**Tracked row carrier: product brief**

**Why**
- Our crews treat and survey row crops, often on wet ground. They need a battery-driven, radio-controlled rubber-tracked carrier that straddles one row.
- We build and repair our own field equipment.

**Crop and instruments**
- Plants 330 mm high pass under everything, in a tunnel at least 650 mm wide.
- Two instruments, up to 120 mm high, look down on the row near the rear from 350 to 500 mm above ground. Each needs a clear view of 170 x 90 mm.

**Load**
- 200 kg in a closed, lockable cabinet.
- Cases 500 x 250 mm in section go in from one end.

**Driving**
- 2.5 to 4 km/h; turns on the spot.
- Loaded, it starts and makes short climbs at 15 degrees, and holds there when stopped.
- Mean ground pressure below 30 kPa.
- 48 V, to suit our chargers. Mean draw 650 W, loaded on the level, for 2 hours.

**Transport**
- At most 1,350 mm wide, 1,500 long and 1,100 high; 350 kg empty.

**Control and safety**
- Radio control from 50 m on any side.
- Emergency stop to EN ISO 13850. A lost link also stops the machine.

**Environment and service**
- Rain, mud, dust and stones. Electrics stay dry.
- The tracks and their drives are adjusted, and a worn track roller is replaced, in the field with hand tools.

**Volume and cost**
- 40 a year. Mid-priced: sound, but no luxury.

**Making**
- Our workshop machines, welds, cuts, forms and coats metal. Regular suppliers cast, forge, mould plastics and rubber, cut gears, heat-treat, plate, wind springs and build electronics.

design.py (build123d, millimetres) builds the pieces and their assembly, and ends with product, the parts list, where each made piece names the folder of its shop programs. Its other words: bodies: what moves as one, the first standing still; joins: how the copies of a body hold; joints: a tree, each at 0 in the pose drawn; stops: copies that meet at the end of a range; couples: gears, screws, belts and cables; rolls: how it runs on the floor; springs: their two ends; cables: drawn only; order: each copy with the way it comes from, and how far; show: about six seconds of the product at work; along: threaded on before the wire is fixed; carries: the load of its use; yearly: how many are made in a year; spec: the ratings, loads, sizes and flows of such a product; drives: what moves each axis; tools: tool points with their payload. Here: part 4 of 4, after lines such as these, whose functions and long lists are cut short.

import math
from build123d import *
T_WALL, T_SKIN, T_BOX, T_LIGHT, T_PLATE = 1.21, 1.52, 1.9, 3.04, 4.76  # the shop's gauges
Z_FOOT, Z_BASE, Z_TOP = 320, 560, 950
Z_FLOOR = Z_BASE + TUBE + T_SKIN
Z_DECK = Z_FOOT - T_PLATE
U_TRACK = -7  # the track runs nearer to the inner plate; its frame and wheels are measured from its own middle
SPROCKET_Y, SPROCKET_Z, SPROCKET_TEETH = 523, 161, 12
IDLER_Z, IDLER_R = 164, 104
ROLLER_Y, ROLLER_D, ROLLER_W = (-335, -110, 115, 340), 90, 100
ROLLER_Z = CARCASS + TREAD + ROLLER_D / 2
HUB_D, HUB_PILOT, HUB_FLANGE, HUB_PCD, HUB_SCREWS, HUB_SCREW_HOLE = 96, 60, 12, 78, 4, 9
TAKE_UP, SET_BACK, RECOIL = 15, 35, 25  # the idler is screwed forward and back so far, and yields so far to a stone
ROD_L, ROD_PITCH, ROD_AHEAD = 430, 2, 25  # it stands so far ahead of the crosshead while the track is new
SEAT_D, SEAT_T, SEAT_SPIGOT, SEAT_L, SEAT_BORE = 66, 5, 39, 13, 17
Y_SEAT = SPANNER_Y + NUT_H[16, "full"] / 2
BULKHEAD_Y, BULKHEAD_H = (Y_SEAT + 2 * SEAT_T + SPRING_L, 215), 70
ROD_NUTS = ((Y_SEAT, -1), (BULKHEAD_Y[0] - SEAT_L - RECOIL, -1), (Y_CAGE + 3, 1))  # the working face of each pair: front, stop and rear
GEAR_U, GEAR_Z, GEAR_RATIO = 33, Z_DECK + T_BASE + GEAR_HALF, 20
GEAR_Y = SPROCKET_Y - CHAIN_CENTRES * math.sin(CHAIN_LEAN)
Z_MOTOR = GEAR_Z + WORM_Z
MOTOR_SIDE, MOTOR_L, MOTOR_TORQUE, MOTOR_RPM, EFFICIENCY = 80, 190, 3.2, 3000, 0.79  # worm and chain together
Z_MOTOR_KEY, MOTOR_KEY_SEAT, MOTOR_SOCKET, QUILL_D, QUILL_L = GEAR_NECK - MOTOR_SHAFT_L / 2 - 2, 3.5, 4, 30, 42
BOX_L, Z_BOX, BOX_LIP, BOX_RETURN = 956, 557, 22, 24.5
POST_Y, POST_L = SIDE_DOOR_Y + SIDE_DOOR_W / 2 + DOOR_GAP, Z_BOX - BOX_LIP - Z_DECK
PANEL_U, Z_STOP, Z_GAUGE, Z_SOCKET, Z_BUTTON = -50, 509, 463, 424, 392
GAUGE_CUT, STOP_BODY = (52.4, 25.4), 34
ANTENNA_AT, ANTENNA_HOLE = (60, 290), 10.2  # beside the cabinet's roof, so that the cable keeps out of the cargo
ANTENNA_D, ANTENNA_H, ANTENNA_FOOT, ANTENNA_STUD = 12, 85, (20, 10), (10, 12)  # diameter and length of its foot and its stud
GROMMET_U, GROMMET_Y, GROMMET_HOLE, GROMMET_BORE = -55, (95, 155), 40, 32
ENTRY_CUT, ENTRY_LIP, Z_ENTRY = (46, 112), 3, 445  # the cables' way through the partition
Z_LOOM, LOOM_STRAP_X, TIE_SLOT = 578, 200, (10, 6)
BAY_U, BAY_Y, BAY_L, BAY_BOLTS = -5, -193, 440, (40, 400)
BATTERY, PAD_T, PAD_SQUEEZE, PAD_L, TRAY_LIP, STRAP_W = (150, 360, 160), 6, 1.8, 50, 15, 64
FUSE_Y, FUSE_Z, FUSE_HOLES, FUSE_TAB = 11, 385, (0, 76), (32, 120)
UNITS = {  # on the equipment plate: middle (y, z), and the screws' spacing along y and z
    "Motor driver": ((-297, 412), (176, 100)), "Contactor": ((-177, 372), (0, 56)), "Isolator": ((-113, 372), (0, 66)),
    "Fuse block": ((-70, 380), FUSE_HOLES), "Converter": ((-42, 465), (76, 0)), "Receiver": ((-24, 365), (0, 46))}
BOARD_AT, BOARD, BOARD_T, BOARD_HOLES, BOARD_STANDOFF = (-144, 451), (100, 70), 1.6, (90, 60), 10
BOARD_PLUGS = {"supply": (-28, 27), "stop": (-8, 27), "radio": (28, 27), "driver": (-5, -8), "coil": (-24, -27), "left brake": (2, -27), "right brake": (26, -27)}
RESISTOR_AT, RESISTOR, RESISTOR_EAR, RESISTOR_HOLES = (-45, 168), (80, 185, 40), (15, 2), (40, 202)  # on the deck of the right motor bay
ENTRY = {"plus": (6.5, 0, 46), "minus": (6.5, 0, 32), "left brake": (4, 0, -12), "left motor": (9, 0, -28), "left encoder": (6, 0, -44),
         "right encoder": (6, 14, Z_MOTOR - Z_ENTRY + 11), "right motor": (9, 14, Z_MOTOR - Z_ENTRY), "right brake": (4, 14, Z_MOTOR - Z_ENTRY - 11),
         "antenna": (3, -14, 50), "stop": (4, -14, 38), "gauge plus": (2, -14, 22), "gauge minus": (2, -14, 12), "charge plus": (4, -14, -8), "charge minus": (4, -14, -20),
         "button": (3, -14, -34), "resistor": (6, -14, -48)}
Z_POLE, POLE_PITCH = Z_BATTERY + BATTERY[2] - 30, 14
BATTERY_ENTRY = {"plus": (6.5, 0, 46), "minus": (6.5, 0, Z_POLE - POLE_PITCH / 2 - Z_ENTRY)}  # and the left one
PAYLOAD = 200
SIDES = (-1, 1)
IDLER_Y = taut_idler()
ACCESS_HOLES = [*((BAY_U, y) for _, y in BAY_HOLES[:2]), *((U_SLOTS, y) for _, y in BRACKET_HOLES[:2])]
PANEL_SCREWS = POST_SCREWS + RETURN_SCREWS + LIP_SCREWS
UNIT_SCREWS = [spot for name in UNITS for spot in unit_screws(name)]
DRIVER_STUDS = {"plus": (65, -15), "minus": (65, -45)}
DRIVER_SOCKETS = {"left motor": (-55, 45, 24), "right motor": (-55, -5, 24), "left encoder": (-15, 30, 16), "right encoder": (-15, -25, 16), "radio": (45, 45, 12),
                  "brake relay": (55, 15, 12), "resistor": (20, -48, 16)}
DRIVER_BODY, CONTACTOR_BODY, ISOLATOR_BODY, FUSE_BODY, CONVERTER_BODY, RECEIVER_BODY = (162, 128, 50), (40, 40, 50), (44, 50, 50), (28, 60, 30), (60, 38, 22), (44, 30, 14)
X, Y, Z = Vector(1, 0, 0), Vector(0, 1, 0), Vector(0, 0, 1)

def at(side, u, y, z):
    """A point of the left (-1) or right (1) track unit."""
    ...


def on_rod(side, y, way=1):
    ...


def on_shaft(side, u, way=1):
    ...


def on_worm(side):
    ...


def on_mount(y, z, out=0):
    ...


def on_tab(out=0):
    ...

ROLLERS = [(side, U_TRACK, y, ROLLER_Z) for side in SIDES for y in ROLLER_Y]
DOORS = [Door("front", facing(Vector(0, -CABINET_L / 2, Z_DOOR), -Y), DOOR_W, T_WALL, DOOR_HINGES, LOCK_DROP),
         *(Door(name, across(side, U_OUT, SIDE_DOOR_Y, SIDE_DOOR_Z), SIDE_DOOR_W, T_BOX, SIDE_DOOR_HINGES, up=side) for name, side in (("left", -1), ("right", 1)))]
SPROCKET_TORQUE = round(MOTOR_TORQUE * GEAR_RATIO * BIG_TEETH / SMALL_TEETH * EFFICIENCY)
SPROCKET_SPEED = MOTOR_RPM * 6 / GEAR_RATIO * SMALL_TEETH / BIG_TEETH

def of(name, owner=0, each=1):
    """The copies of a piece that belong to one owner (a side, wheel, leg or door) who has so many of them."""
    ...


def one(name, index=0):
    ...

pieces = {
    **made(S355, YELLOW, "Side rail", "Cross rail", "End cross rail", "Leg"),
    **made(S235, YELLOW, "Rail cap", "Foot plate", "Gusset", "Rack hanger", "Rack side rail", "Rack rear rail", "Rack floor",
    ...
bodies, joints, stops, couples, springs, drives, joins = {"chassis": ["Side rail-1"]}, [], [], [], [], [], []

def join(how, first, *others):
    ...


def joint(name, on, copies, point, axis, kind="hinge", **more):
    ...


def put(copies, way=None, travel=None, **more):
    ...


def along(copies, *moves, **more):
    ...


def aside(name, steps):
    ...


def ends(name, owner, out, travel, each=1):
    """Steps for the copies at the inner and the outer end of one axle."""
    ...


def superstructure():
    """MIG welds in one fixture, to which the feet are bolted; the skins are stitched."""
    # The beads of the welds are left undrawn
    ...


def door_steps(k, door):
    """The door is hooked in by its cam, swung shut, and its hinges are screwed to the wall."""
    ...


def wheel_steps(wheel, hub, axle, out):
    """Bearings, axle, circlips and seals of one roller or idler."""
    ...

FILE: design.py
def tensioner_steps(i, side, hand):
    """The spring is caged between a pair of nuts ahead of it and a pair behind the bulkhead; a third pair inside it ends the recoil. A spanner on
    the front pair turns the whole rod, which screws the fork along and sets the track's tension; the spring's friction on the nuts, 12 N m, keeps it set."""
    legs, seats, idler = of("Fork leg", i, 2), of("Spring seat", i, 2), len(ROLLERS) + i
    nuts, locks = (of(name, i, len(ROD_NUTS)) for name in ("Tension nut", "Tension lock nut"))
    crosshead, rod, washer, spring, axle = (one(name, i) for name in ("Fork crosshead", "Tension rod", "Cage washer", "Recoil spring", "Idler axle"))
    fork, adjuster, recoil, bulkhead, feed = f"{hand} tensioner", f"{hand} adjuster", f"{hand} recoil", one("Frame bulkhead", 2 * i), -ROD_PITCH / 360
    join("weld", crosshead, *legs)
    riding = [c for name in ("Wheel bearing inner ring", "Axle washer", "Axle bolt") for c in of(name, idler, 2)]
    joint(recoil, "chassis", [seats[0], washer], on_rod(side, Y_SEAT).position, Y, "slide", range=[0, RECOIL])
    joint(adjuster, recoil, [rod, *nuts, *locks], on_rod(side, Y_SEAT).position, Y, range=[SET_BACK / feed, -TAKE_UP / feed], holds_by=[nuts[0], seats[0]])
    joint(fork, recoil, [crosshead, *legs, axle, *riding], at(side, U_TRACK, IDLER_Y, IDLER_Z), Y, "slide", range=[-TAKE_UP, SET_BACK])
    couples.append({"follows": fork, "drive": adjuster, "ratio": feed, "between": [crosshead, rod]})
    stops.append({"joint": recoil, "at": 0, "between": [washer, bulkhead]})
    stops.append({"joint": recoil, "at": RECOIL, "between": [nuts[1], seats[1]]})
    stops.append({"joint": fork, "at": SET_BACK, "between": [axle, one("Frame cheek", 2 * i)]})
    springs.append({"copy": spring, "from": [recoil, tuple(at(side, U_TRACK, Y_SEAT + SEAT_T, IDLER_Z))], "to": ["chassis", tuple(at(side, U_TRACK, BULKHEAD_Y[0] - SEAT_T, IDLER_Z))]})
    threaded = (locks[0], nuts[0], seats[0], locks[1], nuts[1], spring, seats[1])
    return [aside(fork, [put(crosshead), put(legs, -Y, 40), put(rod, Y, 60), *(put(c, Y, ROD_L + 20) for c in threaded)]),
            put(f"@{fork}", -Y, 620), *(along(c, Y * 50, Z * 80) for c in (washer, nuts[2], locks[2]))]


def housing_steps(i, side, hand):
    """Each drive bearing goes into its housing with its seals, and the whole is pressed onto the journal."""
    out, steps = X * side, []
    for k, end in enumerate(SIDES, 2 * i):
        housing, dowel, seal, name = one("Bearing housing", k), one("Housing dowel", k), one("Shaft seal", k), f"{hand} bearing {k + 1}"
        clip, outer_seal = (of(piece, i) * (end > 0) for piece in ("Housing circlip", "Sleeve seal"))
        join("press", housing, dowel, seal, *outer_seal)
        join("snap", housing, *clip)
        inward = [of("Drive bearing inner ring", k) + of("Drive bearing outer ring", k), *clip, seal, dowel]
        steps += [aside(name, [put(housing), *(put(c, -out * end, 50) for c in inward), *(put(c, out, 20) for c in outer_seal)]), put(f"@{name}", out * end, 100)]
    return [*steps, put(one("Journal circlip", i), -out, 30), put(one("Shaft sleeve", i), out, 60)]


def undercarriage(i, side, hand):
    """The frame is welded round a mandrel in its two spigot holes, and round dummy axles 0.3 mm over length."""
    out, sprocket, drive = X * side, one("Track sprocket", i), f"{hand} track"
    cheeks, ties, bosses = of("Frame cheek", i, 2), [*of("Frame bulkhead", i, 2), one("Nose plate", i)], of("Frame boss", i, 6)
    for k, cheek in enumerate(cheeks):
        join("weld", cheek, *ties, *bosses[k::2])
    steps = [put(cheeks[0]), put(bosses[::2], -out, 50), put(ties, out, 40), put(cheeks[1], out, 40), put(bosses[1::2], out, 50), *tensioner_steps(i, side, hand)]

    def turning(name, wheel, on, copies, y, z):
        joint(name, on, [*copies, *(c for piece in ("Wheel bearing outer ring", "Wheel circlip", "Wheel seal") for c in of(piece, wheel, 2))], at(side, U_TRACK, y, z), X)
        couples.append({"follows": name, "drive": drive, "between": [copies[0], sprocket], "belt": one("Rubber track", i)})

    hub, idler = one("Idler hub", i), len(ROLLERS) + i
    turning(f"{hand} idler", idler, f"{hand} tensioner", [*of("Idler disc", i, 2), hub, *of("Idler screw", i, 2 * HUB_SCREWS)], IDLER_Y, IDLER_Z)
    steps += [aside(f"{hand} idler", [*wheel_steps(idler, hub, one("Idler axle", i), out), *ends("Idler disc", i, out, 60), *ends("Idler screw", i, out, 60, HUB_SCREWS),
                                      *ends("Axle washer", idler, out, 30), *ends("Axle bolt", idler, out, 40)]), put(f"@{hand} idler", -Y, 200)]
    for k, y in enumerate(ROLLER_Y):
        wheel, name = i * len(ROLLER_Y) + k, f"{hand} roller {k + 1}"
        turning(name, wheel, "chassis", [one("Road roller", wheel)], y, ROLLER_Z)
        steps += [aside(name, wheel_steps(wheel, one("Road roller", wheel), one("Roller axle", wheel), out)), put(f"@{name}", -Z, 110),
                  *ends("Axle washer", wheel, out, 30), *ends("Axle bolt", wheel, out, 40)]

    shaft, hub, key, clip, end_clip = (one(name, i) for name in ("Drive shaft", "Sprocket hub", "Hub key", "Shaft circlip", "Journal circlip"))
    screws, inner = of("Sprocket screw", i, HUB_SCREWS), of("Drive bearing inner ring", i, 2)
    outboard = [*(one(name, i) for name in ("Shaft sleeve", "Large chain wheel", "Bush key")), one("End washer", 2 * i), one("End screw", 2 * i)]
    joint(drive, "chassis", [shaft, hub, sprocket, key, clip, end_clip, *screws, *inner, *outboard], at(side, U_TRACK, SPROCKET_Y, SPROCKET_Z), X)
    join("press", shaft, *inner)
    join("snap", shaft, clip, end_clip)
    return [*steps, aside(f"{hand} sprocket", [put(hub), put(sprocket, -out, 40), put(screws, -out, 40)]), put(f"@{hand} sprocket", Y, 200),
            aside(f"{hand} shaft", [put(shaft), put(key, Plane(on_shaft(side, 0)).x_dir, 20)]), put(f"@{hand} shaft", out, 200), put(clip, -out, 90), *housing_steps(i, side, hand),
            put(one("Rubber track", i), in_place="wound")]  # it is endless, and is levered on from the side with the idler set back


def track_housing(i, side, hand):
    """MIG welds, with spacer bars between the plates; the side box is welded tight ahead of its partition, and stitched behind it."""
    out = X * side
    deck, post, frame, partition, anchor = *(one(name, i) for name in ("Deck", "Box post", "Door frame", "Box partition")), one("Draw lug", 2 * i)
    wall, top = (f"{hand.title()} box {part}-1" for part in ("wall", "top"))
    plates, stiffeners, cover_nuts = [one("Inner plate", i), one("Outer plate", i)], of("Deck stiffener", i, 2), of("Cover weld nut", i, 2)
    nuts = of("Foot weld nut", i, 8) + of("Bracket weld nut", i, 4) + of("Bay weld nut", i, 4)
    clinched = of("Panel nut", i, len(PANEL_SCREWS))
    held = {wall: clinched[2:4] + of("Hinge nut", 2 * i + 2, 4), frame: [], partition: [], post: clinched[:2], top: clinched[4:]}
    join("weld", deck, *plates, *stiffeners, *nuts, anchor, wall, frame, partition, post)
    join("weld", top, wall, frame, partition, post)
    join("weld", frame, wall, partition, post)
    join("weld", partition, wall)
    join("weld", plates[1], *cover_nuts)
    for plate in plates:
        join("weld", plate, *stiffeners)
    steps = [put(deck), put(nuts, -Z, 30), aside(f"{hand} outer plate", [put(plates[1]), put(cover_nuts, -out, 20)]), put(f"@{hand} outer plate", -Z, 30),
             put(plates[0], -Z, 30), put(stiffeners, -Z, 230), put(anchor, Z, 40)]
    for sheet, copies in held.items():
        join("press", sheet, *copies)
        name = f"{sheet[:-2]} {i + 1}"
        steps += [aside(name, [put(sheet), along(copies, -out * 12, Z * (-40 if sheet == top else 260))]), put(f"@{name}", Z, 260)] if copies else [put(sheet, Z, 260)]
    if i:
        steps += [along("Brake resistor-1", Z * 35, Y * 40, X * 200), put(of("Resistor bolt", 0, 4), -Z, 240), along(of("Resistor nut", 0, 4), Z * 60, Y * 40, X * 200)]
    return steps


def chain_drive(i, side, hand):
    out, drive, bracket = X * side, f"{hand} track", one("Motor bracket", i)
    case, output, motor, rotor, large, small, chain = (one(name, i) for name in ("Gearbox case", "Gearbox output", "Motor", "Motor rotor", "Large chain wheel", "Small chain wheel", "Roller chain"))
    worm, key = one("Gearbox worm", i), one("Motor key", i)
    joint(f"{hand} gearbox", "chassis", [output, small, one("Chain wheel key", i), one("End washer", 2 * i + 1), one("End screw", 2 * i + 1)], at(side, GEAR_U, GEAR_Y, GEAR_Z), X)
    joint(f"{hand} rotor", "chassis", [rotor, key, worm], on_worm(side).position, Y)
    couples.append({"follows": f"{hand} gearbox", "drive": drive, "between": [small, large], "belt": chain})
    couples.append({"follows": f"{hand} rotor", "drive": f"{hand} gearbox", "ratio": GEAR_RATIO, "between": [worm, output], "unit": True})
    drives.append({"joint": drive, "by": [motor, rotor], "rated": SPROCKET_TORQUE, "peak": 2 * SPROCKET_TORQUE, "speed": SPROCKET_SPEED, "brake": True})
    face, rim = one("Chain cover face", i), one("Chain cover rim", i)
    join("weld", face, rim)
    join("weld", bracket, one("Draw lug", 2 * i + 1))
    feet = [along(of(name, 2 * i + k, 2), Z * 15, out * end * 30) for name in ("Gearbox washer", "Gearbox nut") for k, end in enumerate(SIDES)]
    steps = [aside(f"{hand} bracket", [put(bracket), put(one("Draw lug", 2 * i + 1), -Y, 20)]),
             aside(f"{hand} gearmotor", [put([motor, rotor]), put(key, -out, 60), put([case, output, worm], Y, 60), put(of("Motor screw", i, 4), -Y, 200),
                                         put(f"@{hand} bracket", -Z, 50), put(of("Gearbox bolt", i, 4), -Z, 40), *feet]),
             along(f"@{hand} gearmotor", Z * 2, Y * -20, out * 220), *(put(of(name, i, 4), Z, 260) for name in ("Bracket washer", "Bracket bolt")),
             along(one("Draw bolt", i), Z * 30, out * 80), *(along(one(name, i), Y * -30, out * 80) for name in ("Draw washer", "Draw nut", "Draw lock nut")),
             put(of("Cover spacer", i, 2), out, 50), put(one("Chain cover back", i), out, 50), put(of("Cover standoff", i, 2), out, 70)]
    for k, (wheel, wheel_key) in enumerate(((large, one("Bush key", i)), (small, one("Chain wheel key", i))), 2 * i):
        steps += [put(copy, out, 50) for copy in (wheel_key, wheel, one("End washer", k), one("End screw", k))]
    return [*steps, put(chain, in_place="wound"),  # and closed by its connecting link
            aside(f"{hand} chain cover", [put(face), put(rim, -out, 20)]), put(f"@{hand} chain cover", out, 60), put(of("Cover screw", i, 2), out, 20),
            along(one("Motor panel", i), out * 1, Z * 260), put(of("Panel screw", i, len(PANEL_SCREWS)), out, 50)]


def battery_steps():
    under, over, nuts = of("Battery pad", 0, 2), of("Battery pad", 1, 2), of("Fuse nut", 0, 2)
    join("glue", "Battery tray-1", *under)
    join("glue", "Battery strap-1", *over)
    join("press", "Battery tray-1", *nuts)
    lifted = Z * 22, X * -220
    return [aside("battery tray", [put("Battery tray-1"), put(nuts, X, 20), put(under, Z, 30), put("Fuse holder-1", -X, 170), put(of("Fuse screw", 0, 2), -X, 170)]),
            along("@battery tray", *lifted), along("Battery-1", *lifted), aside("battery strap", [put("Battery strap-1"), put(over, -Z, 180)]), along("@battery strap", *lifted),
            *(put(of(name, 0, 4), Z, 260) for name in ("Bay washer", "Bay bolt"))]


def electrics_steps():
    nuts, standoffs = of("Unit nut", 0, len(UNIT_SCREWS)), of("Board standoff", 0, 4)
    join("press", "Equipment plate-1", *nuts, *standoffs)
    join("snap", "Charge gauge-1", "Right box wall-1")
    join("glue", "Gauge display-1", "Charge gauge-1")
    inward = Y * -50, X * 200
    return [aside("electrics", [put("Equipment plate-1"), put(nuts + standoffs, -X, 20), put([one(name) for name in UNITS], X, 130), put(of("Unit screw", 0, len(nuts)), X, 130),
                                put("Safety board-1", X, 130), put(of("Board screw", 0, 4), X, 130)]),
            along("@electrics", Z * 22, X * 220), *(put(of(name, 1, 4), Z, 260) for name in ("Bay washer", "Bay bolt")),
            put(["Emergency stop button-1", "Charge socket-1", "Power button-1"], Y, 160), put(["Charge gauge-1", "Gauge display-1"], Y, 160),
            along(["Stop button nut-1", *of("Panel device nut", 0, 2)], *inward)]


def track_unit(i, side, hand):
    out, entry, rubbers = X * side, "Loom entry-1" if i else "Battery cable entry-1", of("Grommet", i, 2) + of("Blanking plug", i, len(ACCESS_HOLES)) + of("Antenna grommet") * i
    join("snap", f"{hand.title()} box top-1", *rubbers)
    join("snap", one("Box partition", i), entry)
    return [*undercarriage(i, side, hand), aside(f"{hand} housing", track_housing(i, side, hand)), put(f"@{hand} housing", Z, 260), put(of("Frame shim", i, 3), -Z, 70),
            *(step for k in range(3 * i, 3 * i + 3) for name in ("Frame washer", "Frame bolt") for step in ends(name, k, out, 50)),
            *ends("Housing washer", i, out, 60, 4), *ends("Housing bolt", i, out, 60, 4),
            along(entry, Y * 45, out * 200), *(electrics_steps() if i else battery_steps()), *chain_drive(i, side, hand), put(rubbers, Z, 30), *door_steps(i + 1, DOORS[i + 1])]


# The cabinet hangs from a hoist, and each finished track unit is pushed under its feet from the side.
order = [*superstructure(), *door_steps(0, DOORS[0]), put("Antenna-1", Z, 40), along("Antenna nut-1", Z * -15, Y * 100)]
for i, (side, hand) in enumerate(zip(SIDES, ("left", "right"))):
    order += [aside(f"{hand} unit", track_unit(i, side, hand)), put(f"@{hand} unit", X * side, 300),
              *(along(of(name, 2 * i + k, 4), Z * 30, Y * end * 200) for k, end in enumerate(SIDES) for name in ("Foot washer", "Foot bolt"))]


def cable(d, colour, *corners):
    """A cable through its corners, each rounded at a little over three diameters."""
    ways = [(b - a).normalized() for a, b in zip(corners, corners[1:])]
    through = [(corners[0], ways[0])]
    for corner, a, b in zip(corners[1:], ways, ways[1:]):
        reach = 3.2 * d * math.tan(math.radians(a.get_angle(b)) / 2)
        through += [(corner - a * reach, a), (corner + b * reach, b)]
    return {"d": d, "finish": f"{colour} rubber", "through": [["chassis", tuple(point), tuple(way)] for point, way in (*through, (corners[-1], ways[-1]))]}


def right(u, y, z):
    return at(1, u, y, z)


def terminal(name, body, x, y, height):
    return (on_mount(*UNITS[name][0]) * Pos(x, y, body[2] + height)).position

def board_plug(name):
    return (on_mount(*BOARD_AT, BOARD_STANDOFF - T_LIGHT + BOARD_T) * Pos(*BOARD_PLUGS[name])).position


def into(point, lane):
    """The last two corners of a cable that comes along the lane u and turns into a terminal."""
    return right(lane, point.Y, point.Z), point


def jumper(d, colour, a, b, lane):
    return cable(d, colour, *into(a, lane)[::-1], *into(b, lane))


def through_entry(name, side=1):
    """Where a cable lies in its entry."""
    _, u, z = (ENTRY if side > 0 else BATTERY_ENTRY)[name]
    return at(side, GROMMET_U + u, POST_Y, Z_ENTRY + z)


def abreast(point, y):
    return Vector(point.X, y, point.Z)


def crossing(start, y, name):
    """From the left box, up through its grommet, across under the floor and down into the right motor bay."""
    return start, at(-1, GROMMET_U, y, start.Z), at(-1, GROMMET_U, y, Z_LOOM), right(GROMMET_U, y, Z_LOOM), abreast(through_entry(name), y)


def from_panel(z, depth, name):
    """From the back of a panel device to the box's inner wall."""
    y = BOX_L / 2 - depth
    return right(PANEL_U, y, z), right(PANEL_U, y - 20, z), abreast(through_entry(name), y - 80)


def fed(name, colour, start, end):
    """A cable that comes from its first corners through the partition, fans out to its lane and turns into its terminal."""
    hole, (lane, y) = through_entry(name), LANES[name]
    return cable(ENTRY[name][0], colour, *start, abreast(hole, POST_Y - 20), right(lane, y, hole.Z), *into(end, lane))


def motor_socket(side, shift):
    return at(side, GEAR_U - MOTOR_SIDE / 2 - MOTOR_SOCKET, GROMMET_Y[1] + shift, Z_MOTOR + shift)


stud = {**{f"fuse {end}": (on_tab() * Pos(0, y, FUSE_BODY[2] + 12)).position for end, y in (("in", -18), ("out", 18))},
        **{f"{name} {end}": terminal("Fuse block", FUSE_BODY, x, y, 12) for name, x in (("15 A", 8), ("3 A", -8)) for end, y in (("in", 18), ("out", -18))},
        "isolator in": terminal("Isolator", ISOLATOR_BODY, 12, -15, 12), "isolator out": terminal("Isolator", ISOLATOR_BODY, -12, -15, 12),
        "contactor in": terminal("Contactor", CONTACTOR_BODY, 10, -5, 12), "contactor out": terminal("Contactor", CONTACTOR_BODY, -10, -5, 12),
        **{name: terminal("Motor driver", DRIVER_BODY, *spot, 12) for name, spot in DRIVER_STUDS.items()}}
socket = {**{name: terminal("Motor driver", DRIVER_BODY, x, y, 8) for name, (x, y, _) in DRIVER_SOCKETS.items()},
          **{name: terminal("Converter", CONVERTER_BODY, x, 0, 8) for name, x in (("48 V", -20), ("enable", 0), ("24 V", 20))},
          **{name: terminal("Receiver", RECEIVER_BODY, x, 0, 8) for name, x in (("commands", -14), ("failsafe", 0), ("antenna", 14))},
          **{f"{hand} brake": board_plug(f"{hand} brake") for hand in ("left", "right")}, "coil": terminal("Contactor", CONTACTOR_BODY, 0, 10, 8)}
battery_pole = [at(-1, GROMMET_U, BAY_Y + BATTERY[1] / 2 + 20, Z_POLE + k * POLE_PITCH / 2) for k in (1, -1)]
fused, resistor_lead = through_entry("plus", -1), right(GROMMET_U + ENTRY["resistor"][1], RESISTOR_AT[1] + RESISTOR[1] / 2, Z_DECK + RESISTOR[2] / 2)
MOTOR_LEADS = (("motor", 0), ("encoder", 11), ("brake", -11))  # each one's place in the motor's socket and in the loom
LANES = {  # how far out each cable runs in front of the equipment plate, and from where on
    "plus": (50, -75), "minus": (22, -30), "left brake": (60, -5), "left motor": (12, -15), "left encoder": (64, -20), "right encoder": (38, 10),
    "right motor": (56, -170), "right brake": (-38, -20), "antenna": (-34, -10), "stop": (30, -10), "gauge plus": (-10, 0), "gauge minus": (2, -100),
    "charge plus": (-18, -5), "charge minus": (38, -15), "button": (24, -40), "resistor": (64, -60)}

# Supply rails
#   48 V, 47 A rated and 95 A for seconds: battery, 80 A fuse beside it, isolator, contactor, driver, on 10 mm2.
#   48 V, 10 A: the charge socket, ahead of the isolator, through the 15 A fuse, on 2.5 mm2.
#   24 V, 1.3 A: converter, fed behind the isolator through the 3 A fuse and enabled by the power button; it supplies the safety board.
#   5 V, 0.1 A: regulator on the safety board, for its controller and the receiver.
# Loads
#   Each motor: one channel of the driver, on 3 x 4 mm2; its encoder: that channel's feedback socket.
#   The contactor's coil, 24 V 0.3 A: a switch on the safety board, fed through the stop button's closed contact, which also enables the driver.
#   Each brake, 24 V 0.45 A: a switch on the safety board, fed through the stop button's contact and then through the driver's brake relay.
#   That relay is closed only while the driver is sound and drives: a trip, a dead bus or sticks at rest set both brakes, whatever the board does.
#   Brake resistor, on 2 x 2.5 mm2: the driver's chopper switches it in at 56 V, when the battery is full, cold or cut off. It takes 1160 W at most;
#   a loaded descent of 18 degrees returns 680 W, which it bears for minutes, with the deck as its heat sink.
#   Stop button or a lost radio link: the contactor opens and the brakes' springs close. The gauge reads the 48 V behind the 3 A fuse.
# Each lead fits only its own socket on the safety board: supply JST VH 2, stop XH 3, driver XH 4, radio PH 3, coil PH 2. The two brakes, XH 2, are wired alike.
# The stop button acts by its contact alone; the radio link is watched by the board's controller, whose program is not part of this design
# Plugs, lugs and cable ties are left undrawn, and a many-cored lead is one cable
cables = [
    cable(6.5, "red", battery_pole[0], battery_pole[0] + Y * 25, at(-1, 30, battery_pole[0].Y + 25, battery_pole[0].Z), at(-1, 30, FUSE_Y, stud["fuse in"].Z), stud["fuse in"]),
    fed("plus", "red", (stud["fuse out"], at(-1, 0, FUSE_Y, stud["fuse out"].Z), at(-1, 0, FUSE_Y, fused.Z), *crossing(abreast(fused, FUSE_Y), GROMMET_Y[0] - 6, "plus")), stud["isolator in"]),
    fed("minus", "black", crossing(battery_pole[1], GROMMET_Y[0] + 6, "minus"), stud["minus"]),
    *(jumper(6.5, "red", stud[a], stud[b], 8) for a, b in (("isolator out", "contactor in"), ("contactor out", "plus"))),
    *(fed(f"left {name}", "black", crossing(motor_socket(-1, shift), GROMMET_Y[1] + shift, f"left {name}"), socket[f"left {name}"]) for name, shift in MOTOR_LEADS),
    *(fed(f"right {name}", "black", (motor_socket(1, shift), abreast(through_entry(f"right {name}"), GROMMET_Y[1] + shift)), socket[f"right {name}"]) for name, shift in MOTOR_LEADS),
    fed("resistor", "red", (resistor_lead, resistor_lead + Y * 22, abreast(through_entry("resistor"), resistor_lead.Y + 22)), socket["resistor"]),
    jumper(4, "red", stud["isolator in"], stud["15 A in"], 12), jumper(3, "red", stud["isolator out"], stud["3 A in"], 38),
    jumper(3, "red", stud["3 A out"], socket["48 V"], -4), jumper(3, "black", stud["minus"], socket["48 V"], -4),
    jumper(4, "grey", socket["24 V"], board_plug("supply"), 40), jumper(4, "grey", board_plug("coil"), socket["coil"], 30),
    jumper(4, "grey", board_plug("driver"), socket["brake relay"], 52),
    jumper(3, "grey", socket["failsafe"], board_plug("radio"), -30), jumper(3, "grey", socket["commands"], socket["radio"], 32),
    fed("stop", "grey", from_panel(Z_STOP, STOP_BODY, "stop"), board_plug("stop")), fed("button", "grey", from_panel(Z_BUTTON, 26, "button"), socket["enable"]),
    *(fed(name, colour, from_panel(Z_GAUGE, 20, name), stud[pole]) for name, colour, pole in (("gauge plus", "red", "3 A out"), ("gauge minus", "black", "minus"))),
    *(fed(name, colour, from_panel(Z_SOCKET, 20, name), stud[pole]) for name, colour, pole in (("charge plus", "red", "15 A out"), ("charge minus", "black", "minus"))),
    fed("antenna", "black", (right(*ANTENNA_AT, Z_TOP - ANTENNA_STUD[1]), right(*ANTENNA_AT, 528), right(GROMMET_U + ENTRY["antenna"][1], ANTENNA_AT[1], 528), abreast(through_entry("antenna"), 200)), socket["antenna"]),
]

product = {
    "name": "High-clearance rubber tracked chassis, a battery field robot",
    "yearly": 40,
    "pieces": pieces, "bodies": bodies, "joins": joins, "joints": joints, "stops": stops, "couples": couples, "springs": springs, "drives": drives,
    "rolls": {"along": [0, -1, 0], "wheels": [["left track", "Track sprocket-1"], ["right track", "Track sprocket-2"]]},
    "tools": [{"on": "Cabinet floor-1", "at": [0, 0, Z_FLOOR], "payload_kg": PAYLOAD}],
    "carries": [{"on": ["Cabinet floor-1"], "newtons": round(PAYLOAD * 9.81)}],  # spread over 600 x 600 or more
    "cables": cables,
    "order": order,
    "show": [{"move": {"roll": 900}, "seconds": 2}, {"move": {"front lock": 90, "left lock": 90, "right lock": 90}, "seconds": 0.4},
             {"move": {"front door": 110, "left door": 100, "right door": 100}, "seconds": 1.2}, {"move": {"front door": 0, "left door": 0, "right door": 0}, "seconds": 1},
             {"move": {"front lock": 0, "left lock": 0, "right lock": 0}, "seconds": 0.4}, {"move": {"roll": 0}, "seconds": 2}],
    "spec": {"grams": 275000,
             "volts": 48, "watts": 650, "run_hours": 2, "use": "vehicle, outdoor"},  # the watts are the mean draw, loaded, on level ground
}
